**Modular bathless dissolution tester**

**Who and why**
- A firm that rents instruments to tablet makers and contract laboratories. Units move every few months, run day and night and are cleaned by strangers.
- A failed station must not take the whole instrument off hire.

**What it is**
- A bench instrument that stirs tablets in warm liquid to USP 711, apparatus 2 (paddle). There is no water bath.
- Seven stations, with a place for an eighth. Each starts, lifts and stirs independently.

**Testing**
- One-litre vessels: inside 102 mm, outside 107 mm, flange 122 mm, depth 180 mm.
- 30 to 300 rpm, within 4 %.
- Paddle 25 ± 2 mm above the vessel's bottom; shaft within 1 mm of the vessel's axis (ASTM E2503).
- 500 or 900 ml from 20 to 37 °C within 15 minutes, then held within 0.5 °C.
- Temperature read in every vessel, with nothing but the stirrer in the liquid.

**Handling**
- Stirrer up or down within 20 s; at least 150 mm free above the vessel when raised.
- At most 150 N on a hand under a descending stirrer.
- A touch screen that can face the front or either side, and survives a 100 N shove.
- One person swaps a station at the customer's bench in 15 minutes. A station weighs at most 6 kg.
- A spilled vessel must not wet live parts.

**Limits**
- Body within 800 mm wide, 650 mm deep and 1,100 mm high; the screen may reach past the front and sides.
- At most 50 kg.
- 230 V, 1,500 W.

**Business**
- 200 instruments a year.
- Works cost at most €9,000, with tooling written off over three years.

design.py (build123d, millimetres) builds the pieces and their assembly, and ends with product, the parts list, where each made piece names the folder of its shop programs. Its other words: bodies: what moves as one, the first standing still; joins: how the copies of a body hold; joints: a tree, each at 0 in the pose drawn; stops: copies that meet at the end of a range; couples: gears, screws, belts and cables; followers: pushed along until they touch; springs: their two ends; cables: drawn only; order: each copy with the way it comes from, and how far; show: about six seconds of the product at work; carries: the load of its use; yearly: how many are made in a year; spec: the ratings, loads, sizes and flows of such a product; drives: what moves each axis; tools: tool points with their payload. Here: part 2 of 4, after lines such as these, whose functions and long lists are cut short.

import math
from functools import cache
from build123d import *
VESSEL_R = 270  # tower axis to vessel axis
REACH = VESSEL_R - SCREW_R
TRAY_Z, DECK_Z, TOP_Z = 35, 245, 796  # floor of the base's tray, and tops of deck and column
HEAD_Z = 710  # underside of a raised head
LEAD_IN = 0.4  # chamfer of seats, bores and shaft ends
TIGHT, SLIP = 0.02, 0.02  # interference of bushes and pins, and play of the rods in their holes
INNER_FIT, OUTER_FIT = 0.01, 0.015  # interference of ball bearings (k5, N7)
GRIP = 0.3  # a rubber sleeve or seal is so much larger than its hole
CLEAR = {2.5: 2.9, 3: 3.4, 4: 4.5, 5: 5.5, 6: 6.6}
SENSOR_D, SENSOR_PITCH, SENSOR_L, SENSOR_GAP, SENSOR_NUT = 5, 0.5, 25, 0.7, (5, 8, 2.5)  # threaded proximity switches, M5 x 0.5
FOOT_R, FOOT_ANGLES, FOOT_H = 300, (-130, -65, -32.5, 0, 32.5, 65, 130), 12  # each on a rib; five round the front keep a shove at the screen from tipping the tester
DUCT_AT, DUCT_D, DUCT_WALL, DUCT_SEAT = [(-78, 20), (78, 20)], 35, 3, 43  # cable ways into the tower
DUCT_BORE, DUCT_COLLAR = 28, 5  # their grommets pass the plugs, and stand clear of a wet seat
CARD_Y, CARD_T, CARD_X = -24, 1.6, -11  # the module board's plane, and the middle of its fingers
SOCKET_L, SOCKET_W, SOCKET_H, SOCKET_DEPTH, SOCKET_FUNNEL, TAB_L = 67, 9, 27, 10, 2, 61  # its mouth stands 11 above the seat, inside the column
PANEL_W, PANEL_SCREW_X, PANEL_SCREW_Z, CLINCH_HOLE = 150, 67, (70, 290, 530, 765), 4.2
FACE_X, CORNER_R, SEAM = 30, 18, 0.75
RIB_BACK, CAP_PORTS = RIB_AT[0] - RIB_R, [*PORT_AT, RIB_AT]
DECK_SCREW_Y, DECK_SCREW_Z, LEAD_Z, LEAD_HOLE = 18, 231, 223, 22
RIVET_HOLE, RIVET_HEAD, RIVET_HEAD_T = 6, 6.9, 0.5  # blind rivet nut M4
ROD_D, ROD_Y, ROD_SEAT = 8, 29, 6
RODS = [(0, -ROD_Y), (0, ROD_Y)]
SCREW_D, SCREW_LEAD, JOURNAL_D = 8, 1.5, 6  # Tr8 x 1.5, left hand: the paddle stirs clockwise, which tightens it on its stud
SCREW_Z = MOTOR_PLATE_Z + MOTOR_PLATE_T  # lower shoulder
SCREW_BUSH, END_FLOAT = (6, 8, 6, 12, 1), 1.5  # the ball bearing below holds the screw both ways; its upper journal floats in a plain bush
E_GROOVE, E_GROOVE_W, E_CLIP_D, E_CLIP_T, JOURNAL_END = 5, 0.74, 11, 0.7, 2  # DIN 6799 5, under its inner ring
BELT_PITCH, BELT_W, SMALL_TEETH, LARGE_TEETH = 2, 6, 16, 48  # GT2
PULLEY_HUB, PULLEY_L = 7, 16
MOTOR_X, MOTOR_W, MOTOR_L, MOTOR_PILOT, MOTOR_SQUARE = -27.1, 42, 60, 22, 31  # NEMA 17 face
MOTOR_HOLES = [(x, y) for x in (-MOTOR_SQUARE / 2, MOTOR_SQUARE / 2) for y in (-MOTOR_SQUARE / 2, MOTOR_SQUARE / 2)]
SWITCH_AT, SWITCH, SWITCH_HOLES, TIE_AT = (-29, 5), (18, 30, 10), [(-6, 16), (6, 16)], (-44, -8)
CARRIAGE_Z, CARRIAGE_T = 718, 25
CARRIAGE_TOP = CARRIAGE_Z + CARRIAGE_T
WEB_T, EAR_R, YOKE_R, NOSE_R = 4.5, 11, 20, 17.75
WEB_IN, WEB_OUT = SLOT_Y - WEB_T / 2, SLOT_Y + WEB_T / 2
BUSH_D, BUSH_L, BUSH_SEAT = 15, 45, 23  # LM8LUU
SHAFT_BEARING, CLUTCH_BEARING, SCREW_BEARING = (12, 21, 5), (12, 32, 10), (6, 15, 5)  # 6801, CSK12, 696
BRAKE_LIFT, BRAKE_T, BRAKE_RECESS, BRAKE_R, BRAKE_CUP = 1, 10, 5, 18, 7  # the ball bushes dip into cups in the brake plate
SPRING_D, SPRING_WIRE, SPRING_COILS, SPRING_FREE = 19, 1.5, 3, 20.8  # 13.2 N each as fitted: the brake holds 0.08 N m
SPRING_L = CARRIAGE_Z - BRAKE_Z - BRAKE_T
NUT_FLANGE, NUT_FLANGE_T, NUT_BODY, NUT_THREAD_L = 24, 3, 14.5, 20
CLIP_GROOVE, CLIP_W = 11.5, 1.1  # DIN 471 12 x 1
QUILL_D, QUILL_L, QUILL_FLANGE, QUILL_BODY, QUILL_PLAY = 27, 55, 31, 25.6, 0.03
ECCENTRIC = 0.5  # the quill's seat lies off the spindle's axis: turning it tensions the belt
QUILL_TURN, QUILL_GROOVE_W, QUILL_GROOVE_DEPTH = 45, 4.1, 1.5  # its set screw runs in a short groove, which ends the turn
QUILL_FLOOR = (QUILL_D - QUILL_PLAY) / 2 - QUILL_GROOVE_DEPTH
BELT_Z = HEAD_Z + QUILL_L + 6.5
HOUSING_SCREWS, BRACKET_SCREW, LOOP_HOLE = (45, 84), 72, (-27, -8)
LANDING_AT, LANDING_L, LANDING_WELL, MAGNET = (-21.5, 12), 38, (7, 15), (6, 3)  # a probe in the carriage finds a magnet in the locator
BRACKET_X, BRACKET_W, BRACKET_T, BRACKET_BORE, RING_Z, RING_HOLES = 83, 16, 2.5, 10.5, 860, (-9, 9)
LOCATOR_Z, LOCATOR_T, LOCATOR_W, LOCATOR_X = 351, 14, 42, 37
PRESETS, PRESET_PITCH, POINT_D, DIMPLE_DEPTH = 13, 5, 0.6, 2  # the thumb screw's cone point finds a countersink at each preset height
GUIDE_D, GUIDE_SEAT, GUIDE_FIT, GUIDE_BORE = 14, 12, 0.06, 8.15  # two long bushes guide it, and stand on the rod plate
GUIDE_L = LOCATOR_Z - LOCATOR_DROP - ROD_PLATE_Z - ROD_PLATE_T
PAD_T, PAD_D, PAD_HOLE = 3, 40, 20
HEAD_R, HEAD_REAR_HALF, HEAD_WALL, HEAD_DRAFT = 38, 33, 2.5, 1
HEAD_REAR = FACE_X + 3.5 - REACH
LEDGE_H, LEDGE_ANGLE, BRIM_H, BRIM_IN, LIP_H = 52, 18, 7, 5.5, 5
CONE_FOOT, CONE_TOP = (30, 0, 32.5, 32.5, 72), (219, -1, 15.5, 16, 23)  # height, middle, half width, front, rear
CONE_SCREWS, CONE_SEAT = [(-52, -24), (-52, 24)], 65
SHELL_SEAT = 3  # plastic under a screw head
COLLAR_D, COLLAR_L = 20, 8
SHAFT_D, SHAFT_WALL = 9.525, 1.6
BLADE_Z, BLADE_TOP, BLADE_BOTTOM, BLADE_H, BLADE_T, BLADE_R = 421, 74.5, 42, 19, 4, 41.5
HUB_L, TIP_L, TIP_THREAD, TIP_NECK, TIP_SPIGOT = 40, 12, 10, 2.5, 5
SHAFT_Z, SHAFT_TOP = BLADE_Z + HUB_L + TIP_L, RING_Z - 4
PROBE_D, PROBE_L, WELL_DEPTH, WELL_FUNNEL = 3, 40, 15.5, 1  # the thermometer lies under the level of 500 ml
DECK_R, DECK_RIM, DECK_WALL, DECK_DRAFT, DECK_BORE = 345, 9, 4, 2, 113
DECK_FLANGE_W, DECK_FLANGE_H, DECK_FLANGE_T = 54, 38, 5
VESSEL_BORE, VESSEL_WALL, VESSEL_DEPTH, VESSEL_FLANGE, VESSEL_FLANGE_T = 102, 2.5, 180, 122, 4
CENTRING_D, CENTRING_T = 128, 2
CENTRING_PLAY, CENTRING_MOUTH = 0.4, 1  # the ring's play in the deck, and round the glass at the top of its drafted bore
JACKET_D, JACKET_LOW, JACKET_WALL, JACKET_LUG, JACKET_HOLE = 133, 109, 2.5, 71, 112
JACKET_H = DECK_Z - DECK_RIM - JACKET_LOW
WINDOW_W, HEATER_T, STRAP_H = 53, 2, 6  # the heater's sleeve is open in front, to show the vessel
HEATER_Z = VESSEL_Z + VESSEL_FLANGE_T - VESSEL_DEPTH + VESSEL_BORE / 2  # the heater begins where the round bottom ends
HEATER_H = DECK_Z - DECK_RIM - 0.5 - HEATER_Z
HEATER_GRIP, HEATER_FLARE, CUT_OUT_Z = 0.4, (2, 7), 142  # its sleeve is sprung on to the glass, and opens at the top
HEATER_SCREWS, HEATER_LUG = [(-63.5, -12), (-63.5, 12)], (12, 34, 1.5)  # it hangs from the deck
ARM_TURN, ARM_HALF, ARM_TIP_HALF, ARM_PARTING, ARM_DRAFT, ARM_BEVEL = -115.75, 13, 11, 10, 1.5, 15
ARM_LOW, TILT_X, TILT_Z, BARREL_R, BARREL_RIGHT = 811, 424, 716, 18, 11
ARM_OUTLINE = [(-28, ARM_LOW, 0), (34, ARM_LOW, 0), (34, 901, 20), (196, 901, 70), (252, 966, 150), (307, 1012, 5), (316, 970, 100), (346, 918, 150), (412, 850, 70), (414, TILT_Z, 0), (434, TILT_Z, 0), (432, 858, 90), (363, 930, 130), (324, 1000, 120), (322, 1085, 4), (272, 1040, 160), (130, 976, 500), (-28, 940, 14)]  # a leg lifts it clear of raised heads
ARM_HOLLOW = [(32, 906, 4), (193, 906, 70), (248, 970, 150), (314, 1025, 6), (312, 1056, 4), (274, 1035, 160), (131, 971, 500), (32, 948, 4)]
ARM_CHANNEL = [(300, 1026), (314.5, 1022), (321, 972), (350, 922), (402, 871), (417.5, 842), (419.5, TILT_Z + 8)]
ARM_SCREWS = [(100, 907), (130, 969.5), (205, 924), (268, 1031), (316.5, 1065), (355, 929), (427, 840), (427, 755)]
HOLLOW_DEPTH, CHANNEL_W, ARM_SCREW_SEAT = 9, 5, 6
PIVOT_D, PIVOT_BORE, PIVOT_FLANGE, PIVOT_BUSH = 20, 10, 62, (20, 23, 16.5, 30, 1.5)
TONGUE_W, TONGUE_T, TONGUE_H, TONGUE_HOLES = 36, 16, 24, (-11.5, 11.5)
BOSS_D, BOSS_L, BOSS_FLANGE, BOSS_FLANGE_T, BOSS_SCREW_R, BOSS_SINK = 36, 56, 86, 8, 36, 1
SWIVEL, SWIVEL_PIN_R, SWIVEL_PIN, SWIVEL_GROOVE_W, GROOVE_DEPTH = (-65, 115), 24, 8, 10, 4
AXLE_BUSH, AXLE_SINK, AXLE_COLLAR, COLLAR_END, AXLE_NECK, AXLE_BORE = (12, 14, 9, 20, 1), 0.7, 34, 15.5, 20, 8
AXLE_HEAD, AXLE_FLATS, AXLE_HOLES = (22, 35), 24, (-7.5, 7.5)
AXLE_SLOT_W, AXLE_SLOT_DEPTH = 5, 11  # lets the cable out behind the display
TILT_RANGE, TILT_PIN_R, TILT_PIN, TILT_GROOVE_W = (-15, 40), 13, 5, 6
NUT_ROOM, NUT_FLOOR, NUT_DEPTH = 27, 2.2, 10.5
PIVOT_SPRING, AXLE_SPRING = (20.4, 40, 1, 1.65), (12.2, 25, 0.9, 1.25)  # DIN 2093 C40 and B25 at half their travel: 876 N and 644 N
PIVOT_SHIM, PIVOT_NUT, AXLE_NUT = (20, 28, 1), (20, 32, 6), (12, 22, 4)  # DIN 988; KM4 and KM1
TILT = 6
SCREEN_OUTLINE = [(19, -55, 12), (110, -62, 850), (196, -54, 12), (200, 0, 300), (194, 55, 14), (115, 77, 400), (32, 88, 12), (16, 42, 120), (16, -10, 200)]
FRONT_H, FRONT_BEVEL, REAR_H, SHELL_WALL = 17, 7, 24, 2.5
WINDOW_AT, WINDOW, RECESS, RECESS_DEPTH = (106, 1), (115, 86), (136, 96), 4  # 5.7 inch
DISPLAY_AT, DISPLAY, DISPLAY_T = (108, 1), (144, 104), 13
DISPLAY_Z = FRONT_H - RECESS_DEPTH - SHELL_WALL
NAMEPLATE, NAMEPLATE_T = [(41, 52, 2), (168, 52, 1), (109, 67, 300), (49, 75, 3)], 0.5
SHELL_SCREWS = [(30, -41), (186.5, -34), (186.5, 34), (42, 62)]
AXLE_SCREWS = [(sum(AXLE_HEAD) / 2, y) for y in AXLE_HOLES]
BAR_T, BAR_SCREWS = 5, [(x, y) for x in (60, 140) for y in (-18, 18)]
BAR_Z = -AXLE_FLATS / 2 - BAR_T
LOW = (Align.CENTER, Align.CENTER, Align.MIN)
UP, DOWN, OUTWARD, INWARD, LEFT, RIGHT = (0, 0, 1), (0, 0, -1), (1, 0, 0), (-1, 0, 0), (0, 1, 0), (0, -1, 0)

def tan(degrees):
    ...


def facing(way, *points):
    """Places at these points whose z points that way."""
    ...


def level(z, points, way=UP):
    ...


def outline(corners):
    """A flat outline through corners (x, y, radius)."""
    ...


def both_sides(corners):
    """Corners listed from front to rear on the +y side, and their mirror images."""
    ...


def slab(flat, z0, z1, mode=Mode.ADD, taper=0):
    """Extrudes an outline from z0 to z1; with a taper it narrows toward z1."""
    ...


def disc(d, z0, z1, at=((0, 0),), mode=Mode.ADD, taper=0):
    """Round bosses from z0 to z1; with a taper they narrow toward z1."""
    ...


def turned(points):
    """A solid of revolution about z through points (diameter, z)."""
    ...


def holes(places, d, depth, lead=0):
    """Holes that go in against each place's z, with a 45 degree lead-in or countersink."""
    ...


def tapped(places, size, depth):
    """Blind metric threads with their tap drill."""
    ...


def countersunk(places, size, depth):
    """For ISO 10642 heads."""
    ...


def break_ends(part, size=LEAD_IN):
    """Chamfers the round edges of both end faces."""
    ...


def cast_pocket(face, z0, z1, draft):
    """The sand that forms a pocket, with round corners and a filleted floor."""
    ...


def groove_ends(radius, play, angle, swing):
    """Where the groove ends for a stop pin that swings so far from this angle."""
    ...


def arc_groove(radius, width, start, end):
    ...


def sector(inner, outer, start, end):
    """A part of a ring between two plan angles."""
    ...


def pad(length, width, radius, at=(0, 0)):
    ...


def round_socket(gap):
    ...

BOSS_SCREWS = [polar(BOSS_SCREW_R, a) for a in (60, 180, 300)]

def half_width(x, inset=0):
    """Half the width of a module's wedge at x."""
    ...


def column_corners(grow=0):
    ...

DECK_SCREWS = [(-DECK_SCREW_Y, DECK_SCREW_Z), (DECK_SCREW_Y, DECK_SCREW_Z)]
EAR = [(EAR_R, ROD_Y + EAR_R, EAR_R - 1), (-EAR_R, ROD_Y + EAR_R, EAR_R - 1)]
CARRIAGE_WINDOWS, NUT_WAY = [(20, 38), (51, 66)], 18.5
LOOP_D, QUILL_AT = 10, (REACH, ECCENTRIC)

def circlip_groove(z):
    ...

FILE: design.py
def make_brake_plate():  # holds the nut until it lands on the pad
    with BuildPart() as plate:
        slab(outline([(BRAKE_R + 2, 0, 25), *EAR, (-BRAKE_R - 2, 0, 25), *[(x, -y, radius) for x, y, radius in EAR[::-1]]]), 0, BRAKE_T)
        holes(level(0, [(0, 0)], DOWN), NUT_FLANGE + 2, BRAKE_RECESS)
        holes(level(0, [(0, 0)], DOWN), NUT_BODY + 1.5, BRAKE_T)
        holes(level(0, RODS, DOWN), ROD_D + 0.3, BRAKE_T, LEAD_IN)
        holes(level(BRAKE_T, RODS), BUSH_D + 0.5, BRAKE_CUP)
    return plate.part


def make_brake_spring():
    return make_ring(SPRING_D - 2 * SPRING_WIRE, SPRING_D, SPRING_L)


WINDOW_FRONT = FACE_X + 1.2  # the window's round corners pass the painted edges of the scale strip


def locator_window():
    return outline(both_sides([(WINDOW_FRONT, WEB_IN, 2.8), (RIB_BACK - 0.2, WEB_IN, 2.8)]))


def make_locator():  # slides on the rods; its thumb screw pins it to the scale and clamps the rib
    with BuildPart() as locator:
        side = [(LOCATOR_X, LOCATOR_W / 2, 3), (WINDOW_FRONT, LOCATOR_W / 2, 0.5), (WINDOW_FRONT, WEB_OUT, 2.6), (EAR_R + 3, WEB_OUT, 5), *EAR]
        x, y = LANDING_AT
        tail = [(-EAR_R - 3, y + 7, 5), (x - 6, y + 6, 5), (x - 6, y - 6, 5), (-YOKE_R, -12, 12)]  # carries the magnet
        slab(outline(side + tail + both_sides(side)[len(side):]), 0, LOCATOR_T)
        slab(locator_window(), 0, LOCATOR_T, Mode.SUBTRACT)
        holes(level(LOCATOR_T, [(0, 0)]), PAD_HOLE, LOCATOR_T)
        holes(level(0, RODS, DOWN), GUIDE_SEAT, LOCATOR_T, LEAD_IN)
        holes(level(LOCATOR_T, [LANDING_AT]), MAGNET[0] + 0.1, MAGNET[1])
        holes(facing(OUTWARD, (LOCATOR_X, 0, LOCATOR_T / 2)), 5, LOCATOR_X - FACE_X)
    return locator.part


def make_locator_bush():  # z = 0 lies under the locator
    with BuildPart() as bush:
        disc(GUIDE_D, -GUIDE_L, 0)
        disc(GUIDE_SEAT + GUIDE_FIT, 0, LOCATOR_T - 0.5)
        break_ends(bush)
        holes(level(LOCATOR_T - 0.5, [(0, 0)]) + level(-GUIDE_L, [(0, 0)], DOWN), GUIDE_BORE, GUIDE_L, LEAD_IN)
    return bush.part


def make_brake_pad():
    return make_ring(PAD_HOLE, PAD_D, PAD_T)


# ================================================================ Head
def make_quill():  # the spindle's bearing housing; a set screw locks it in the carriage
    with BuildPart() as quill:
        disc(QUILL_BODY, 0, QUILL_L)
        disc(QUILL_D - QUILL_PLAY, CARRIAGE_Z - HEAD_Z, CARRIAGE_TOP - HEAD_Z, [(0, ECCENTRIC)])
        disc(QUILL_FLANGE, CARRIAGE_TOP - HEAD_Z, CARRIAGE_TOP - HEAD_Z + 3)
        break_ends(quill)
        middle, spare = CARRIAGE_Z + CARRIAGE_T / 2 - HEAD_Z, math.degrees(math.atan(QUILL_GROOVE_W / 2 / QUILL_FLOOR))
        slab(Pos(0, ECCENTRIC) * sector(QUILL_FLOOR, QUILL_D, 90 - QUILL_TURN - spare, 90 + spare), middle - QUILL_GROOVE_W / 2, middle + QUILL_GROOVE_W / 2, Mode.SUBTRACT)
        holes(level(QUILL_L, [(0, 0)]) + level(0, [(0, 0)], DOWN), SHAFT_BEARING[1] - OUTER_FIT, SHAFT_BEARING[2], LEAD_IN)
        holes(level(QUILL_L, [(0, 0)]), NUT_WAY, QUILL_L)
    return quill.part


SPINDLE_L = BELT_Z + 12.5 - HEAD_Z


def make_spindle():  # its collar shows under the head
    with BuildPart() as spindle:
        disc(COLLAR_D, -COLLAR_L, -0.5)
        disc(NUT_BODY, -0.5, 0)
        disc(SHAFT_BEARING[0], 0, SPINDLE_L)
        disc(SHAFT_BEARING[0] + INNER_FIT, 0, QUILL_L)
        break_ends(spindle)
        circlip_groove(QUILL_L)
        holes(level(-COLLAR_L, [(0, 0)], DOWN), SHAFT_D + 0.025, SPINDLE_L + COLLAR_L, LEAD_IN)
        holes(facing(INWARD, (-COLLAR_D / 2, 0, -COLLAR_L / 2)), 4, COLLAR_D / 2)
    return spindle.part


SPEED_Z = BELT_Z + PULLEY_L / 2  # the speed probe looks at the steel set screw that stands out of the hub of the spindle's pulley
SPEED_HOLE = facing(INWARD, (0, 0, SPEED_Z - CARRIAGE_TOP))


def make_ring_bracket():  # keeps the slip ring from turning, and holds the speed probe
    height, foot, nose = RING_Z - CARRIAGE_TOP, BRACKET_SCREW - BRACKET_X - 6, REACH - BRACKET_X + 13
    with BuildPart() as bracket:
        t = BRACKET_T  # and the inside radius of its bends
        section_z = outline([(foot, 0, 0), (t, 0, 2 * t), (t, height - t, t), (nose, height - t, 0), (nose, height, 0), (0, height, 2 * t), (0, t, t), (foot, t, 0)])
        extrude(Plane.XZ * section_z, amount=BRACKET_W / 2, both=True)
        holes(level(t, [(BRACKET_SCREW - BRACKET_X, 0)]), CLEAR[4], t)
        holes(level(height, [(REACH - BRACKET_X, 0)]), BRACKET_BORE, t)  # lets the shaft out upward
        holes(level(height, [(REACH - BRACKET_X + x, 0) for x in RING_HOLES]), 2.5, t)
        holes(SPEED_HOLE, SENSOR_D, t)
    return bracket.part


def head_outline(inset=0, rear_inset=None):
    """The head's plan at its underside: a half round about the shaft that narrows toward the column."""
    radius, rear = HEAD_R - inset, HEAD_REAR + (inset if rear_inset is None else rear_inset)
    lean = math.atan((HEAD_R - HEAD_REAR_HALF) / -HEAD_REAR)
    start = Vector(-radius * math.sin(lean), radius * math.cos(lean))
    end = Vector(rear, start.Y - (start.X - rear) * math.tan(lean))
    with BuildSketch() as flat:
        with BuildLine():
            ThreePointArc((start.X, -start.Y), (radius, 0), start)
            Polyline(start, end, (end.X, -end.Y), (start.X, -start.Y))
        make_face()
        fillet(flat.vertices().group_by(Axis.X)[0], max(8 - inset, 2))
    return flat.sketch


def ledge(rise=0):
    """The slanted plane where housing and cone meet."""
    return Plane((0, 0, LEDGE_H + rise), x_dir=(1, 0, -tan(LEDGE_ANGLE)), z_dir=(tan(LEDGE_ANGLE), 0, 1))


def head_prism(inset=0, low=0, rear_inset=None, draft=HEAD_DRAFT):
    with BuildPart() as prism:
        slab(head_outline(inset, rear_inset), low, 2 * LEDGE_H, taper=-draft)
    return prism.part


@cache
def housing_skin():
    with BuildPart() as skin:
        add(head_prism())
        fillet(skin.faces().sort_by(Axis.Z)[0].edges(), 2)
        split(bisect_by=ledge(), keep=Keep.BOTTOM)
    return skin.part


HOUSING_BOSSES = [(x - REACH, 0) for x in HOUSING_SCREWS]
BOSS_TOP = CARRIAGE_Z - HEAD_Z


def housing_wells():
    """Wells for the screw heads."""
    with BuildPart() as wells:
        disc(6.8, 0, BOSS_TOP - HEAD_WALL, HOUSING_BOSSES, taper=2)
        disc(7.8, 0, CONE_SEAT - SHELL_SEAT, CONE_SCREWS, taper=0.6)
    return wells.part


def make_head_housing():
    with BuildPart() as housing:
        add(housing_skin())
        add(head_prism(HEAD_WALL, HEAD_WALL), mode=Mode.SUBTRACT)
        notch = outline([(-WEB_OUT - 0.5, HEAD_WALL, 0), (WEB_OUT + 0.5, HEAD_WALL, 0), (WEB_OUT + 2.5, 2 * LEDGE_H, 0), (-WEB_OUT - 2.5, 2 * LEDGE_H, 0)])
        extrude(Plane.YZ.offset(HEAD_REAR) * notch, amount=2 * HEAD_WALL, both=True, mode=Mode.SUBTRACT)  # lets carriage and belt in
        disc(11, HEAD_WALL, BOSS_TOP, HOUSING_BOSSES, taper=2)
        disc(11.2, HEAD_WALL, CONE_SEAT, CONE_SCREWS, taper=0.6)
        add(housing_wells(), mode=Mode.SUBTRACT)
        holes(level(CONE_SEAT, CONE_SCREWS), CLEAR[3], SHELL_SEAT + 1)
        holes(level(BOSS_TOP, HOUSING_BOSSES), CLEAR[3], BOSS_TOP)
        holes(level(HEAD_WALL, [(0, 0)]), QUILL_D + 0.4, HEAD_WALL)
    return housing.part


def egg(z, x, half, front, rear, wall=0):
    with BuildSketch(Plane.XY.offset(z)) as flat:
        with BuildLine():
            EllipticalCenterArc((x, 0), front - wall, half - wall, start_angle=-90, arc_size=180)
            EllipticalCenterArc((x, 0), rear - wall, half - wall, start_angle=90, arc_size=180)
        make_face()
    return flat.sketch


def on_ledge(rise, inset=0, rear_inset=None):
    """The head's outline where the slanted plane cuts it."""
    return (head_prism(inset, 0, rear_inset) & Face.make_rect(400, 400, ledge(rise))).faces()[0]


@cache
def cone_skin():
    with BuildPart() as skin:
        loft([egg(*CONE_FOOT), egg(*CONE_TOP)], ruled=True)
        fillet(skin.faces().sort_by(Axis.Z)[-1].edges(), 3)
        split(bisect_by=ledge(1), keep=Keep.TOP)
        loft([on_ledge(0), on_ledge(1.5, 0.2), on_ledge(BRIM_H, BRIM_IN, 1)], ruled=True)
    return skin.part


@cache
def cone_room():
    with BuildPart() as room:
        loft([egg(*CONE_FOOT, HEAD_WALL), egg(CONE_TOP[0] - HEAD_WALL, *CONE_TOP[1:], HEAD_WALL - 0.2)], ruled=True)
        split(bisect_by=ledge(1), keep=Keep.TOP)
        loft([on_ledge(-LIP_H - 1, 4), on_ledge(0.5, 4.3), on_ledge(BRIM_H - HEAD_WALL, BRIM_IN + 1.5, 4.6)], ruled=True)
        disc(6.4, CONE_SEAT + 11, CONE_SEAT, CONE_SCREWS, Mode.SUBTRACT, 1)
        disc(2.4, CONE_SEAT, CONE_SEAT + 8, CONE_SCREWS, taper=0.5)
    return room.part


@cache
def cone_lip():
    """Locates the cone in the housing's wall."""
    with BuildPart() as lip:
        add(head_prism(HEAD_WALL + 0.2, HEAD_WALL))
        split(bisect_by=ledge(-LIP_H), keep=Keep.TOP)
        split(bisect_by=ledge(), keep=Keep.BOTTOM)
    return lip.part


def make_cone():
    with BuildPart() as cone:
        add(cone_skin())
        add(cone_lip())
        add(cone_room(), mode=Mode.SUBTRACT)
    return cone.part


# ================================================================ Stirrer
SHAFT_BORE = SHAFT_D - 2 * SHAFT_WALL
TIP_SEAT, TIP_SEAT_DEPTH, TIP_PLAY = 7, TIP_SPIGOT + 0.5, 0.03  # the tube's end is faced and bored true to its ground outside, so that the paddle runs true
NECK_D, SEAL_BORE = 4.5, 6.9  # for an O-ring 4.5 x 1.5


def make_sensor_shaft():
    with BuildPart() as shaft:
        add(make_ring(SHAFT_BORE, SHAFT_D, SHAFT_TOP - SHAFT_Z))
        holes(level(0, [(0, 0)], DOWN), TIP_SEAT, TIP_SEAT_DEPTH, LEAD_IN)
    return shaft.part


def make_shaft_tip():  # welded into the empty shaft and dressed flush; the thermometer then comes down the tube into its funnel
    with BuildPart() as tip:
        disc(SHAFT_D, 0, TIP_L)
        disc(TIP_SEAT - TIP_PLAY, TIP_L, TIP_L + TIP_SPIGOT)
        disc(NECK_D, -TIP_NECK, 0)
        disc(6, -TIP_THREAD, -TIP_NECK)
        chamfer(tip.faces().sort_by(Axis.Z)[0].edges(), 0.7)
        chamfer(tip.faces().sort_by(Axis.Z)[-1].edges(), LEAD_IN)
        holes(level(TIP_L + TIP_SPIGOT, [(0, 0)]), PROBE_D + 0.2, WELL_DEPTH, WELL_FUNNEL)
    return tip.part


def blade_slot():
    with BuildSketch() as flat:
        SlotCenterToCenter(BLADE_H + 3, BLADE_T + 0.1, rotation=90)
    return Pos(0, (BLADE_H - 3) / 2) * flat.sketch


def make_paddle_hub():
    with BuildPart() as hub:
        disc(SHAFT_D, 0, HUB_L)
        tapped(level(HUB_L, [(0, 0)]), 6, TIP_THREAD + 2)
        holes(level(HUB_L, [(0, 0)]), SEAL_BORE, TIP_NECK, LEAD_IN)
        extrude(Plane.YZ * blade_slot(), amount=SHAFT_D, both=True, mode=Mode.SUBTRACT)
    return hub.part


def make_paddle_blade():
    with BuildPart() as blade:
        with BuildSketch() as flat:
            with BuildLine():
                Line((-BLADE_BOTTOM / 2, 0), (BLADE_BOTTOM / 2, 0))
                RadiusArc((BLADE_BOTTOM / 2, 0), (BLADE_TOP / 2 + 0.7, BLADE_H), -BLADE_R)
                Line((BLADE_TOP / 2 + 0.7, BLADE_H), (-BLADE_TOP / 2 - 0.7, BLADE_H))
                RadiusArc((-BLADE_TOP / 2 - 0.7, BLADE_H), (-BLADE_BOTTOM / 2, 0), -BLADE_R)
            make_face()
            fillet(flat.vertices().group_by(Axis.Y)[-1], 1.2)
        extrude(amount=BLADE_T)
    return blade.part


# ================================================================ Deck and jacket, about the vessel's axis
DECK_SEAT = FACE_X - REACH
JACKET_SCREWS = [(0, -JACKET_LUG), (0, JACKET_LUG)]


def deck_wedge(inset, rear, corner):
    with BuildSketch() as flat:
        add(outline(both_sides([(x - REACH, half_width(x, inset + 0.25), 0) for x in (2 * REACH, rear + REACH)])))
        with Locations((-VESSEL_R, 0)):
            Circle(DECK_R - inset, mode=Mode.INTERSECT)
        fillet(flat.vertices().filter_by(lambda v: v.X > 0 and abs(v.Y) > 1), corner)
    return flat.sketch


@cache
def deck_casting():
    """With a millimetre of stock in the bore and on the face that seats on the column."""
    with BuildSketch() as plan:
        add(deck_wedge(0, 22 - REACH, 12))
        add(Pos(-REACH, 0) * outline(column_corners(0.5)), mode=Mode.SUBTRACT)
        fillet(plan.vertices().group_by(Axis.X)[0], 2.2)
    with BuildSketch() as hollow:
        add(deck_wedge(DECK_WALL, DECK_SEAT + DECK_FLANGE_T, 8))
        fillet(hollow.vertices().group_by(Axis.X)[0], 6)
    with BuildPart() as deck:
        slab(plan.sketch, -2, 0)
        fillet(deck.faces().sort_by(Axis.Z)[-1].edges(), 1.8)
        slab(plan.sketch, -2, -DECK_RIM, taper=DECK_DRAFT)
        slab(hollow.sketch, -DECK_RIM, -DECK_WALL, Mode.SUBTRACT, DECK_DRAFT + 1)
        flange = pad(DECK_FLANGE_T + 3, DECK_FLANGE_W, 2, (DECK_SEAT + DECK_FLANGE_T / 2 - 0.5, 0))
        slab(flange, -2, 0)
        slab(flange, -2, -DECK_FLANGE_H, taper=DECK_DRAFT)
        disc(DECK_BORE + 9, -DECK_WALL, -DECK_RIM, taper=DECK_DRAFT + 1)
        disc(10, -DECK_WALL, -DECK_RIM, JACKET_SCREWS, taper=DECK_DRAFT + 1)
        for x, y in HEATER_SCREWS:
            slab(pad(16, 7, 2, (x - 2, y)), -DECK_WALL, -DECK_RIM, taper=DECK_DRAFT + 1)
        disc(DECK_BORE - 1.5, -DECK_RIM, 0, mode=Mode.SUBTRACT, taper=DECK_DRAFT)
    return deck.part


def on_flange(points):
    return facing(OUTWARD, *[(DECK_SEAT + DECK_FLANGE_T + 0.4, y, z - DECK_Z) for y, z in points])


def make_deck():
    with BuildPart() as deck:
        add(deck_casting())
        with Locations((DECK_SEAT, 0, 0)):
            Box(5, DECK_FLANGE_W + 2, 3 * DECK_FLANGE_H, align=(Align.MAX, Align.CENTER, Align.CENTER), mode=Mode.SUBTRACT)
        holes(level(0, [(0, 0)]), DECK_BORE, DECK_RIM + 1)
        tapped(level(-DECK_RIM, JACKET_SCREWS + HEATER_SCREWS, DOWN), 3, 5)
        countersunk(on_flange(DECK_SCREWS), 4, 2 * DECK_FLANGE_T)
        holes(on_flange([(0, LEAD_Z)]), LEAD_HOLE, 2 * DECK_FLANGE_T)
    return deck.part


VESSEL_D = VESSEL_BORE + 2 * VESSEL_WALL


def make_centring_ring():
    with BuildPart() as ring:
        disc(CENTRING_D, 0, CENTRING_T, taper=2)
        disc(DECK_BORE - CENTRING_PLAY, 0, 1 - DECK_RIM, taper=1.5)
        disc(VESSEL_D + CENTRING_MOUTH, CENTRING_T, 1 - DECK_RIM, mode=Mode.SUBTRACT, taper=1.5)
    return ring.part


JACKET_DRAFT = 1


@cache
def jacket_skin():
    with BuildPart() as skin:
        disc(JACKET_D, JACKET_H, 0, taper=JACKET_DRAFT)
        fillet(skin.faces().sort_by(Axis.Z)[0].edges(), 2)
        slab(pad(10, 2 * JACKET_LUG + 9, 4.5), JACKET_H, JACKET_H - JACKET_WALL)
    return skin.part


def make_jacket():  # a clear guard round the heater, closed in front
    with BuildPart() as jacket:
        add(jacket_skin())
        disc(JACKET_D - 2 * JACKET_WALL, JACKET_H, JACKET_WALL, mode=Mode.SUBTRACT, taper=JACKET_DRAFT)
        holes(level(JACKET_WALL, [(0, 0)]), JACKET_HOLE, JACKET_WALL)
        width, sill = HEATER_LUG[1] + 3, JACKET_H - 20
        top = width / 2 + (JACKET_H - sill) * tan(1)
        notch = outline([(-width / 2, sill, 3), (width / 2, sill, 3), (top, JACKET_H + 1, 0), (-top, JACKET_H + 1, 0)])
        extrude(Plane.YZ * notch, amount=JACKET_D, dir=INWARD, mode=Mode.SUBTRACT)  # for the heater's lug and leads
        holes(level(JACKET_H, JACKET_SCREWS), CLEAR[3], JACKET_WALL + 1)
    return jacket.part


# ================================================================ Arm: the halves lie flat, x along the arm, y up, and meet at z = 0
PIVOT_Z = TOP_Z + BOSS_FLANGE_T - BOSS_SINK + PIVOT_BUSH[4]  # underside of the pivot's flange
TONGUE_Y = ARM_LOW + TONGUE_H / 2
TONGUE_SCREWS, BARREL = [(x, TONGUE_Y) for x in TONGUE_HOLES], [(TILT_X, TILT_Z)]


@cache
def arm_casting(side):
    """side 1: the left half, which lies above z = 0; side -1: the right half, below it."""
    with BuildPart() as arm:
        slab(outline(ARM_OUTLINE), side * ARM_PARTING, 0, taper=ARM_DRAFT)
        slab(outline(ARM_OUTLINE), side * ARM_PARTING, side * ARM_HALF, taper=ARM_BEVEL)
        slim = outline([(330, side * ARM_HALF, 0), (TILT_X + 20, side * ARM_TIP_HALF, 0), (TILT_X + 20, side * 2 * ARM_HALF, 0), (330, side * 2 * ARM_HALF, 0)])
        extrude(Plane.XZ * slim, amount=2000, both=True, mode=Mode.SUBTRACT)
        disc(2 * BARREL_R, side * ARM_PARTING, 0, BARREL, taper=ARM_DRAFT)
        disc(2 * BARREL_R, side * ARM_PARTING, side * ARM_HALF, BARREL, taper=ARM_BEVEL)
        with BuildSketch(mode=Mode.PRIVATE) as hollow:
            add(outline(ARM_HOLLOW))
            with Locations(*ARM_SCREWS[:4]):
                Circle(5, mode=Mode.SUBTRACT)
        add(cast_pocket(hollow.sketch.face(), 0, side * HOLLOW_DEPTH, ARM_DRAFT), mode=Mode.SUBTRACT)
    return arm.part


def tongue_pocket():
    """With the cable's way out of it."""
    mouth = TONGUE_W / 2 + 0.1
    return outline([(-mouth, ARM_LOW - 8, 4.5), (mouth, ARM_LOW - 8, 4.5), (mouth, 927, 2), (40, 927, 4.5), (40, 940, 4.5), (-mouth, 936, 4.5)])


def cable_channel():
    with BuildSketch() as channel:
        with BuildLine(mode=Mode.PRIVATE) as way:
            FilletPolyline(*ARM_CHANNEL, radius=14)
        SlotArc(way.wire(), CHANNEL_W)
    return channel.sketch


def arm_half(side):
    add(arm_casting(side))
    slab(tongue_pocket(), 0, side * TONGUE_T / 2, Mode.SUBTRACT)
    slab(cable_channel(), 0, side * CHANNEL_W, Mode.SUBTRACT)
    holes(level(0, TONGUE_SCREWS, (0, 0, -side)), CLEAR[5], ARM_HALF + 1)


TILT_GROOVE = groove_ends(TILT_PIN_R, TILT_GROOVE_W - TILT_PIN, 90 + TILT, TILT_RANGE)
SWIVEL_GROOVE = groove_ends(SWIVEL_PIN_R, SWIVEL_GROOVE_W - SWIVEL_PIN, 90 + ARM_TURN, SWIVEL)


def tilt_groove():
    return Pos(TILT_X, TILT_Z) * arc_groove(TILT_PIN_R, TILT_GROOVE_W, *TILT_GROOVE)


def make_arm_right():
    with BuildPart() as arm:
        arm_half(-1)
        tapped(level(0, ARM_SCREWS), 3, 7)
        holes(level(0, BARREL), NUT_ROOM, NUT_FLOOR)
        disc(2 * BARREL_R + 2, -BARREL_RIGHT, -ARM_HALF, BARREL, Mode.SUBTRACT)
        holes(level(-BARREL_RIGHT, BARREL, DOWN), AXLE_BUSH[3] + 1, AXLE_SINK)
        holes(level(AXLE_SINK - BARREL_RIGHT, BARREL, DOWN), AXLE_BUSH[1], BARREL_RIGHT, LEAD_IN)
        slab(tilt_groove(), -BARREL_RIGHT, GROOVE_DEPTH - BARREL_RIGHT, Mode.SUBTRACT)
    return arm.part


def make_arm_left():
    with BuildPart() as arm:
        arm_half(1)
        holes(level(0, ARM_SCREWS, DOWN), CLEAR[3], ARM_HALF + 1)
        disc(6.5, ARM_SCREW_SEAT, ARM_HALF + 1, ARM_SCREWS, Mode.SUBTRACT)
        holes(level(0, BARREL, DOWN), NUT_ROOM, NUT_DEPTH)
    return arm.part


def make_pivot_housing():  # z = 0 lies on the tower plate
    with BuildPart() as housing:
        disc(BOSS_FLANGE, 0, BOSS_FLANGE_T)
        disc(BOSS_D, BOSS_FLANGE_T - BOSS_L, 0)
        break_ends(housing)
        holes(level(BOSS_FLANGE_T, [(0, 0)]), PIVOT_BUSH[3] + 1, BOSS_SINK)
        holes(level(BOSS_FLANGE_T - BOSS_SINK, [(0, 0)]), PIVOT_BUSH[1], BOSS_L, LEAD_IN)
        countersunk(level(BOSS_FLANGE_T, BOSS_SCREWS), 5, BOSS_FLANGE_T)
        slab(arc_groove(SWIVEL_PIN_R, SWIVEL_GROOVE_W, *SWIVEL_GROOVE), BOSS_FLANGE_T, BOSS_FLANGE_T - GROOVE_DEPTH, Mode.SUBTRACT)
    return housing.part


SHIM_Z = BOSS_SINK - BOSS_L - 2 * PIVOT_BUSH[4] - PIVOT_SHIM[2]  # from the pivot's flange
PIVOT_NUT_Z = SHIM_Z - 2 * PIVOT_SPRING[3] - PIVOT_NUT[2]
PIVOT_FLANGE_T = ARM_LOW - PIVOT_Z
PIVOT_L = math.ceil(1 - PIVOT_NUT_Z)


def make_pivot():  # hollow for the display cable, M20 x 1 below
    with BuildPart() as pivot:
        disc(PIVOT_FLANGE, 0, PIVOT_FLANGE_T)
        disc(PIVOT_D, -PIVOT_L, 0)
        disc(TONGUE_W, PIVOT_FLANGE_T, PIVOT_FLANGE_T + TONGUE_H)
        chamfer(pivot.faces().sort_by(Axis.Z)[0].edges(), 0.7)
        with Locations(*[(0, y * (TONGUE_T + TONGUE_W) / 2, PIVOT_FLANGE_T) for y in (-1, 1)]):
            Box(2 * TONGUE_W, TONGUE_W, TONGUE_H, align=LOW, mode=Mode.SUBTRACT)
        holes(level(-PIVOT_L, [(0, 0)], DOWN) + level(PIVOT_FLANGE_T + TONGUE_H, [(0, 0)]), PIVOT_BORE, PIVOT_L, 1)
        holes(facing(LEFT, *[(x, TONGUE_T / 2, TONGUE_Y - PIVOT_Z) for x in TONGUE_HOLES]), 5, TONGUE_T + 1)
        holes(level(PIVOT_FLANGE_T, [(0, SWIVEL_PIN_R)]), SWIVEL_PIN - TIGHT, PIVOT_FLANGE_T + 1)
    return pivot.part


AXLE_END, AXLE_FACE = -3.5, BARREL_RIGHT - AXLE_SINK + AXLE_BUSH[4]
AXLE_TAPS = facing(INWARD, *[(-AXLE_FLATS / 2, y, x) for x, y in AXLE_SCREWS])


def make_axle():  # along z from the arm's middle, hollow, M12 x 1 at its end
    with BuildPart() as axle:
        disc(AXLE_BUSH[0], AXLE_END, AXLE_FACE)
        disc(AXLE_COLLAR, AXLE_FACE, COLLAR_END)
        disc(AXLE_NECK, AXLE_FACE, AXLE_HEAD[0])
        disc(AXLE_COLLAR, *AXLE_HEAD)
        chamfer(axle.faces().sort_by(Axis.Z)[0].edges(), 0.7)
        with Locations(*[(x * (AXLE_FLATS + AXLE_COLLAR) / 2, 0, AXLE_HEAD[0]) for x in (-1, 1)]):
            Box(AXLE_COLLAR, 2 * AXLE_COLLAR, AXLE_COLLAR, align=LOW, mode=Mode.SUBTRACT)
        holes(level(AXLE_HEAD[1], [(0, 0)]), AXLE_BORE, AXLE_HEAD[1] - AXLE_END + 1)
        slab(pad(AXLE_FLATS, AXLE_SLOT_W, 1, (-AXLE_FLATS / 2, 0)), AXLE_HEAD[1] - AXLE_SLOT_DEPTH, AXLE_HEAD[1], Mode.SUBTRACT)
        tapped(AXLE_TAPS, 4, 9)
        holes(level(AXLE_FACE, [(0, -TILT_PIN_R)], DOWN), TILT_PIN - TIGHT, COLLAR_END - AXLE_FACE + 1)
    return axle.part


def make_screen_bar():  # leads a hand's force from the rear shell into the axle
    with BuildPart() as bar:
        slab(outline(both_sides([(147, 25, 6), (52, 25, 10), (AXLE_HEAD[0], 14, 3)])), 0, BAR_T)
        slab(pad(70, 24, 8, (103, 0)), 0, BAR_T, Mode.SUBTRACT)
        countersunk(level(0, AXLE_SCREWS, DOWN), 4, BAR_T)
        holes(level(BAR_T, BAR_SCREWS), 3, BAR_T)
    return bar.part


# ================================================================ Screen
def screen_outline(inset, z):
    with BuildSketch(Plane.XY.offset(z)) as flat:
        add(outline(SCREEN_OUTLINE))
        if inset:
            offset(amount=-inset)
    return flat.sketch


def shell_body(rows):
    with BuildPart() as body:
        loft([screen_outline(*row) for row in rows], ruled=True)
    return body.part


def axle_notch():
    with Locations(*facing(OUTWARD, (AXLE_FACE, 0, 0))):
        Cylinder(AXLE_NECK / 2 + 0.1, AXLE_HEAD[0] - AXLE_FACE, align=LOW, mode=Mode.SUBTRACT)


@cache
def front_skin():
    with BuildPart() as skin:
        add(shell_body([(0, 0), (0.5, FRONT_H - 6), (2.5, FRONT_H - 2.5), (FRONT_BEVEL, FRONT_H)]))
        loft([Pos(0, 0, FRONT_H) * pad(*RECESS, 5, WINDOW_AT), Pos(0, 0, FRONT_H - RECESS_DEPTH) * pad(*WINDOW, 1.5, WINDOW_AT)], mode=Mode.SUBTRACT)
        slab(outline(NAMEPLATE), FRONT_H, FRONT_H - NAMEPLATE_T, Mode.SUBTRACT)
    return skin.part


@cache
def front_room():
    with BuildPart() as room:
        add(shell_body([(SHELL_WALL, -1), (3, FRONT_H - 6.7), (4.3, FRONT_H - 4.3), (FRONT_BEVEL + 0.6, FRONT_H - SHELL_WALL)]))
        loft([Pos(0, 0, FRONT_H - SHELL_WALL) * pad(RECESS[0] + 2, RECESS[1] + 2, 6, WINDOW_AT), Pos(0, 0, DISPLAY_Z) * pad(WINDOW[0] + 3, WINDOW[1] + 3, 3, WINDOW_AT)], mode=Mode.SUBTRACT)
        slab(pad(*WINDOW, 1.5, WINDOW_AT), DISPLAY_Z - 1, FRONT_H - RECESS_DEPTH)
        disc(6.2, FRONT_H, 0, SHELL_SCREWS, Mode.SUBTRACT, 0.6)
        disc(2.4, 0, FRONT_H - 3, SHELL_SCREWS, taper=0.5)
    return room.part


def make_screen_front():
    with BuildPart() as shell:
        add(front_skin())
        add(front_room(), mode=Mode.SUBTRACT)
        axle_notch()
    return shell.part


DISPLAY_POSTS = [(DISPLAY_AT[0] + x * (DISPLAY[0] / 2 - 12), DISPLAY_AT[1] + y * (DISPLAY[1] / 2 - 12)) for x in (-1, 1) for y in (-1, 1)]


@cache
def rear_skin():
    with BuildPart() as skin:
        add(shell_body([(0, 0), (1, 5 - REAR_H), (2.5, 1.5 - REAR_H), (5.5, -REAR_H)]))
        disc(6.8, -REAR_H, -SHELL_SEAT, SHELL_SCREWS, Mode.SUBTRACT, 1)
        disc(6.8, -REAR_H, BAR_Z - SHELL_SEAT, BAR_SCREWS, Mode.SUBTRACT, 1)
    return skin.part


@cache
def rear_room():
    with BuildPart() as room:
        add(shell_body([(SHELL_WALL - 0.1, 1), (3.4, 5.5 - REAR_H), (4.4, 3.2 - REAR_H), (6.2, SHELL_WALL - REAR_H)]))
        disc(10.5, -REAR_H, 0, SHELL_SCREWS, Mode.SUBTRACT, 1)
        disc(10.5, -REAR_H, BAR_Z, BAR_SCREWS, Mode.SUBTRACT, 1)
        disc(CLEAR[3], 0, -SHELL_SEAT, SHELL_SCREWS)
        disc(CLEAR[3], BAR_Z, BAR_Z - SHELL_SEAT, BAR_SCREWS)
        for post in DISPLAY_POSTS:  # crossed ribs back the display, which is taped to the bezel
            slab(pad(14, 2.2, 0.9, post), -REAR_H + 2, DISPLAY_Z - DISPLAY_T, Mode.SUBTRACT, 0.7)
            slab(pad(2.2, 14, 0.9, post), -REAR_H + 2, DISPLAY_Z - DISPLAY_T, Mode.SUBTRACT, 0.7)
    return room.part


def make_screen_rear():
    with BuildPart() as shell:
        add(rear_skin())
        add(rear_room(), mode=Mode.SUBTRACT)
        axle_notch()
    return shell.part


def make_nameplate():
    with BuildPart() as plate:
        with BuildSketch():
            add(outline(NAMEPLATE))
            offset(amount=-0.3)
        extrude(amount=NAMEPLATE_T)
    return plate.part

# ================================================================ Bought parts
HEADS = {"ISO4762": (1.5, 1, 1), "ISO7380": (1.9, 0.55, 0), "ISO7045": (2, 0.8, 0), "TAPPING": (1.9, 0.8, 0)}  # diameter and height over d, square-edged
NUTS = {3: (5.5, 2.4), 4: (7, 3.2), 5: (8, 4.7)}  # ISO 4032


def make_ring(bore, d, length):
    with BuildPart() as ring:
        disc(d, 0, length)
        disc(bore, 0, length, mode=Mode.SUBTRACT)
    return ring.part


def make_pin(d, length):
    with BuildPart() as pin:
        disc(d, 0, length)
        break_ends(pin)
    return pin.part


def make_nosed_pin(d, length, nose):
    """Tapered and rounded at its upper end."""
    with BuildPart() as pin:
        disc(d, 0, length - nose)
        disc(d, length - nose, length, taper=15)
        chamfer(pin.faces().sort_by(Axis.Z)[0].edges(), LEAD_IN)
        fillet(pin.faces().sort_by(Axis.Z)[-1].edges(), d / 5)
    return pin.part


@cache
def make_screw(standard, d, length):
    """The origin is under the head; on a countersunk or set screw, on top of it."""
    with BuildPart() as screw:
        disc(d, -length, 0)
        height = 0
        if standard == "ISO10642":
            add(turned([(0, 0), (2.24 * d, 0), (d, -0.62 * d), (0, -0.62 * d)]))
        elif standard in HEADS:
            across, high, square = HEADS[standard]
            height = high * d
            disc(across * d if d != 3 else 5.5, 0, height)
            fillet(screw.faces().sort_by(Axis.Z)[-1].edges(), 0.1 * d if square else 0.45 * d)
        with BuildSketch(Plane.XY.offset(height)):
            RegularPolygon(0.27 * d, 6, major_radius=False)
        extrude(amount=-0.45 * d, mode=Mode.SUBTRACT)
    return screw.part


def make_nut(d, flats, height):
    with BuildPart() as nut:
        with BuildSketch():
            RegularPolygon(flats / 2, 6, major_radius=False)
            Circle(d / 2, mode=Mode.SUBTRACT)
        extrude(amount=height)
    return nut.part


TARGET_HEAD, TARGET_L = 3.5, 35


def make_target_screw():  # ISO 4017 M5
    with BuildPart() as screw:
        add(make_nut(4, NUTS[5][0], TARGET_HEAD))
        disc(5, -TARGET_L, TARGET_HEAD)
    return screw.part


def make_clinch_nut():  # M3
    return turned([(3, -0.9), (CLINCH_HOLE, -0.9), (CLINCH_HOLE, 0), (6.3, 0), (6.3, 1.5), (3, 1.5)])


def make_rivet_nut():  # M4; the collar that setting folds behind the wall is left off
    return turned([(4.7, RIVET_HEAD_T), (RIVET_HEAD, RIVET_HEAD_T), (RIVET_HEAD, 0), (RIVET_HOLE, 0), (RIVET_HOLE, -9.6), (5.2, -10), (4, -10), (4, -5.5), (4.7, -5.5)])


def make_shaft_nut(bore, d, height):  # DIN 981
    with BuildPart() as nut:
        add(make_ring(bore, d, height))
        with PolarLocations(d / 2, 4):
            Box(4, d / 8, height, align=LOW, mode=Mode.SUBTRACT)
    return nut.part


def make_disc_spring(bore, d, thickness, height):
    """At its working height, on its outer edge."""
    return turned([(d - 1, 0), (d, 0), (d, thickness), (bore + 1, height), (bore, height), (bore, height - thickness)])


def make_grommet():
    return turned([(DUCT_BORE, DUCT_COLLAR), (DUCT_D - 2, DUCT_COLLAR), (DUCT_D + 5, 1.5), (DUCT_D + 5, 0), (DUCT_D, 0), (DUCT_D, -DUCT_WALL),
                   (DUCT_D + 1.6, -DUCT_WALL), (DUCT_D - 1, -DUCT_WALL - 3), (DUCT_BORE, -DUCT_WALL - 3)])


def make_inner_ring(bore, d, width):
    return make_ring(bore, bore + 0.32 * (d - bore), width)


def make_outer_ring(bore, d, width):  # with its seals
    with BuildPart() as ring:
        add(make_ring(bore + 0.32 * (d - bore) + 0.2, d, width))
        holes(level(width, [(0, 0)]) + level(0, [(0, 0)], DOWN), d - 0.28 * (d - bore), 0.3)
    return ring.part


def make_ball_bush():
    with BuildPart() as bush:
        add(make_pin(BUSH_D, BUSH_L))
        holes(level(BUSH_L, [(0, 0)]), ROD_D + 0.04, BUSH_L)
    return bush.part


def make_flanged_bush(bore, d, length, flange, thickness):
    bore += 0.08  # E10, for an h9 shaft
    return turned([(bore, thickness), (flange, thickness), (flange, 0), (d, 0), (d, thickness - length), (bore, thickness - length)])


# The holes pass the plugs; these sleeves are slit, and go round the leads afterwards. The slits are left off
CABLE_BUSH, AXLE_LINER, LOOP_SLEEVE = (8, LEAD_HOLE + GRIP, 12, 25, 1.5), (5.6, AXLE_BORE + GRIP, 26, 10, 0.6), (7.6, LOOP_D + GRIP, 10, 13, 1)


def pitch_radius(teeth):
    return teeth * BELT_PITCH / (2 * math.pi)


BELT_LAND, BELT_BACK = 0.25, 0.4
BELT_MID = (PULLEY_HUB + PULLEY_L) / 2  # from the hub's end


def make_pulley(teeth, bore, hub, screw):
    radius = pitch_radius(teeth) - BELT_LAND
    with BuildPart() as pulley:
        disc(hub, 0, PULLEY_HUB)
        disc(2 * radius + 3.5, PULLEY_HUB, PULLEY_HUB + 1)
        disc(2 * radius + 3.5, PULLEY_L - 1, PULLEY_L)
        with BuildSketch(Plane.XY.offset(PULLEY_HUB + 1)):
            Circle(radius)
            with PolarLocations(radius - 0.2, teeth, 180 / teeth):
                Circle(0.56, mode=Mode.SUBTRACT)
        extrude(amount=PULLEY_L - PULLEY_HUB - 2)
        holes(level(PULLEY_L, [(0, 0)]), bore, PULLEY_L)
        holes(facing(LEFT, (0, hub / 2, PULLEY_HUB / 2)), screw, hub / 2)
    return pulley.part


def make_belt(distance, far_teeth):
    """Round a large pulley at the origin and another at x = distance."""
    with BuildPart() as belt:
        for grow, mode in ((BELT_BACK, Mode.ADD), (-BELT_LAND, Mode.SUBTRACT)):
            near, far = pitch_radius(LARGE_TEETH) + grow, pitch_radius(far_teeth) + grow
            sine, way = (near - far) / distance, math.copysign(1, distance)
            cosine = math.sqrt(1 - sine**2)
            a, b = (near * sine, near * cosine), (distance + far * sine, far * cosine)
            with BuildSketch() as flat:
                with BuildLine():
                    Line(a, b)
                    ThreePointArc(b, (distance + way * far, 0), (b[0], -b[1]))
                    Line((b[0], -b[1]), (a[0], -a[1]))
                    ThreePointArc((a[0], -a[1]), (-way * near, 0), a)
                make_face()
            extrude(amount=BELT_W / 2, both=True, mode=mode)
    return belt.part


MOTOR_SHAFT = 5


def make_motor():
    with BuildPart() as motor:
        with BuildSketch() as flat:
            Rectangle(MOTOR_W, MOTOR_W)
            chamfer(flat.vertices(), 4)
        extrude(amount=15 - MOTOR_L)
        disc(34, 15 - MOTOR_L, -MOTOR_L)  # encoder
        disc(MOTOR_PILOT, 0, 2)
        holes(level(2, [(0, 0)]), MOTOR_SHAFT + 0.04, 42)
        holes(level(0, MOTOR_HOLES), 3, 4.5)
    return motor.part


def make_motor_shaft():
    return make_pin(MOTOR_SHAFT, 61)


SCREW_L = TOP_Z - SCREW_BUSH[4] - END_FLOAT - SCREW_Z


def make_lead_screw():
    width = SCREW_BEARING[2]
    with BuildPart() as screw:
        disc(JOURNAL_D, -width - JOURNAL_END, TOP_Z + SCREW_BUSH[2] - END_FLOAT - SCREW_Z)
        break_ends(screw)
        disc(SCREW_D, 0, SCREW_L)
        add(Pos(0, 0, -width - E_GROOVE_W) * make_ring(E_GROOVE, SCREW_D, E_GROOVE_W), mode=Mode.SUBTRACT)
    return screw.part


def make_e_clip():  # DIN 6799
    with BuildPart() as clip:
        with BuildSketch():
            Circle(E_CLIP_D / 2)
            Circle(E_GROOVE / 2, mode=Mode.SUBTRACT)
            Rectangle(E_CLIP_D, 0.82 * E_GROOVE, align=(Align.MIN, Align.CENTER), mode=Mode.SUBTRACT)
        extrude(amount=E_CLIP_T)
    return clip.part


def make_circlip():  # DIN 471 12 x 1
    with BuildPart() as clip:
        with BuildSketch():
            Circle(7.4)
            with Locations((-3.2, -6.2), (3.2, -6.2)):
                Circle(1.9)
                Circle(0.8, mode=Mode.SUBTRACT)
            Circle(CLIP_GROOVE / 2, mode=Mode.SUBTRACT)
            Rectangle(3.3, 10, align=(Align.CENTER, Align.MAX), mode=Mode.SUBTRACT)
        extrude(amount=1)
    return clip.part


THUMB_L, THUMB_HEAD, POINT_L = 10, (16, 3.5), (5 - POINT_D) / 2


def make_thumb_screw():
    with BuildPart() as screw:
        add(make_pin(*THUMB_HEAD))
        with PolarLocations(THUMB_HEAD[0] / 2 + 0.1, 18):
            Cylinder(0.5, THUMB_HEAD[1], align=LOW, mode=Mode.SUBTRACT)
        disc(5, 0, POINT_L - THUMB_L)
        disc(5, POINT_L - THUMB_L, -THUMB_L, taper=45)
    return screw.part


def make_thermometer():  # its round end lies at z = 0
    with BuildPart() as probe:
        disc(PROBE_D, 0, PROBE_L)
        fillet(probe.faces().sort_by(Axis.Z)[0].edges(), 0.4 * PROBE_D)
    return probe.part


def make_home_switch():  # the origin lies over its sensing spot
    with BuildPart() as switch:
        slab(pad(*SWITCH[:2], 1, (0, (SWITCH[1] - SWITCH[0]) / 2)), 0, -SWITCH[2])
        holes(level(0, SWITCH_HOLES), 3.2, SWITCH[2])
    return switch.part


def make_cable_eye():  # the leads snap in from below
    with BuildPart() as eye:
        Box(11, 6, 10, align=(Align.CENTER, Align.CENTER, Align.MAX))
        disc(4, 0, 4)
        extrude(Plane.XZ * pad(8, 3, 1.4, (0, -6)), amount=3, both=True, mode=Mode.SUBTRACT)
        slab(pad(2, 8, 0.5), -6, -10, Mode.SUBTRACT)
    return eye.part


RING_PLUG, RING_PLUG_Z = (5, 11, 18), 812


def make_ring_plug():  # socket and plug, mated
    with BuildPart() as plug:
        Box(*RING_PLUG, align=(Align.MAX, Align.CENTER, Align.MIN))
    return plug.part


RING_BODY, ROTOR_D, COUPLING = 22, 5, (4.76, 6.35, 8)


def make_slip_ring():
    with BuildPart() as ring:
        disc(12.5, 0, RING_BODY)
        slab(pad(24, 12.5, 6), 0, 2.5)
        holes(level(0, [(0, 0)], DOWN), ROTOR_D + 0.05, 15)
        holes(level(2.5, [(x, 0) for x in RING_HOLES]), CLEAR[2.5], 2.5)
    return ring.part


def make_slip_ring_rotor():
    return make_ring(2.5, ROTOR_D, 26)


def make_o_ring():
    with BuildPart() as ring:
        Torus((NECK_D + 1.5) / 2, 0.75)
    return ring.part


def make_vessel():
    with BuildPart() as vessel:
        centre = VESSEL_FLANGE_T - VESSEL_DEPTH + VESSEL_BORE / 2
        with BuildSketch(Plane.XZ):
            with BuildLine():
                Polyline((VESSEL_BORE / 2, centre), (VESSEL_BORE / 2, VESSEL_FLANGE_T), (VESSEL_FLANGE / 2, VESSEL_FLANGE_T), (VESSEL_FLANGE / 2, 0), (VESSEL_D / 2, 0), (VESSEL_D / 2, centre))
                RadiusArc((VESSEL_D / 2, centre), (0, centre - VESSEL_D / 2), VESSEL_D / 2)
                Line((0, centre - VESSEL_D / 2), (0, centre - VESSEL_BORE / 2))
                RadiusArc((0, centre - VESSEL_BORE / 2), (VESSEL_BORE / 2, centre), -VESSEL_BORE / 2)
            make_face()
        revolve(axis=Axis.Z)
        fillet(vessel.faces().sort_by(Axis.Z)[-1].edges(), 1.5)
    return vessel.part


HEATER_BORE = VESSEL_D - HEATER_GRIP
HEATER_D, CUT_OUT = HEATER_BORE + 2 * HEATER_T, (6, 11, 14)
LUG_TOP = DECK_Z - DECK_RIM - HEATER_Z
TERMINAL_AT = (-VESSEL_D / 2 - 0.5, 0, LUG_TOP - HEATER_LUG[2])


def make_heater():
    """Two foils in silicone on an earthed sleeve of spring steel, with a PTFE skin toward the glass.

    75 W lie over the lowest 26, under the level of 500 ml; 105 W over the next 48, under the level of 900 ml; the top is not heated.
    Each zone has a thermistor, and the cut-out lies across both.
    """
    (out, high), (length, width, thickness) = HEATER_FLARE, HEATER_LUG
    with BuildPart() as heater:
        add(turned([(HEATER_BORE, 0), (HEATER_D, 0), (HEATER_D, HEATER_H - high), (HEATER_D + 2 * out, HEATER_H), (HEATER_BORE + 2 * out, HEATER_H), (HEATER_BORE, HEATER_H - high)]))
        Box(HEATER_D, WINDOW_W - 3, HEATER_H, align=(Align.MIN, Align.CENTER, Align.MIN), mode=Mode.SUBTRACT)
        with Locations((0, 0, TERMINAL_AT[2])):
            Box(HEATER_D, CUT_OUT[1], CUT_OUT[2], align=(Align.MAX, Align.CENTER, Align.MAX), mode=Mode.SUBTRACT)
        slab(pad(length, width, 2, (HEATER_SCREWS[0][0] + 2, 0)), LUG_TOP - thickness, LUG_TOP)
        holes(level(LUG_TOP, HEATER_SCREWS), CLEAR[3], thickness)
    return heater.part


def make_heater_strap():  # elastic; draws the sleeve's open front on to the glass
    with BuildPart() as strap:
        add(make_ring(HEATER_D, HEATER_D + 2, STRAP_H))
        Box(HEATER_D, WINDOW_W + 3, STRAP_H, align=(Align.MIN, Align.CENTER, Align.MIN), mode=Mode.INTERSECT)
    return strap.part


def make_cut_out():  # the terminal block has the same case
    with BuildPart() as block:
        Box(*CUT_OUT, align=(Align.MAX, Align.CENTER, Align.MAX))
    return block.part


def make_bay_socket():
    with BuildPart() as socket:
        slab(round_socket(0), 0, SOCKET_H)
        length, width, mouth = TAB_L + 0.4, CARD_T + 0.2, 2 * SOCKET_FUNNEL
        slab(pad(length, width, 0.2), SOCKET_H, SOCKET_H - SOCKET_DEPTH, Mode.SUBTRACT)
        slab(pad(length + mouth, width + mouth, SOCKET_FUNNEL + 0.2), SOCKET_H, SOCKET_H - SOCKET_FUNNEL, Mode.SUBTRACT, 44)
    return socket.part


def make_lamp():  # LED 5
    with BuildPart() as lamp:
        disc(5.8, 0, 1)
        disc(5, 1, 8.6)
        fillet(lamp.faces().sort_by(Axis.Z)[-1].edges(), 2.4)
        Box(3, 0.5, 4, align=(Align.CENTER, Align.CENTER, Align.MAX))
    return lamp.part


FOOT_STUD = 20


def make_foot():
    with BuildPart() as foot:
        disc(30, -FOOT_H, -6, taper=10)
        add(Pos(0, 0, -6) * make_nut(7, 14, 6))
        disc(8, -6, FOOT_STUD)
    return foot.part
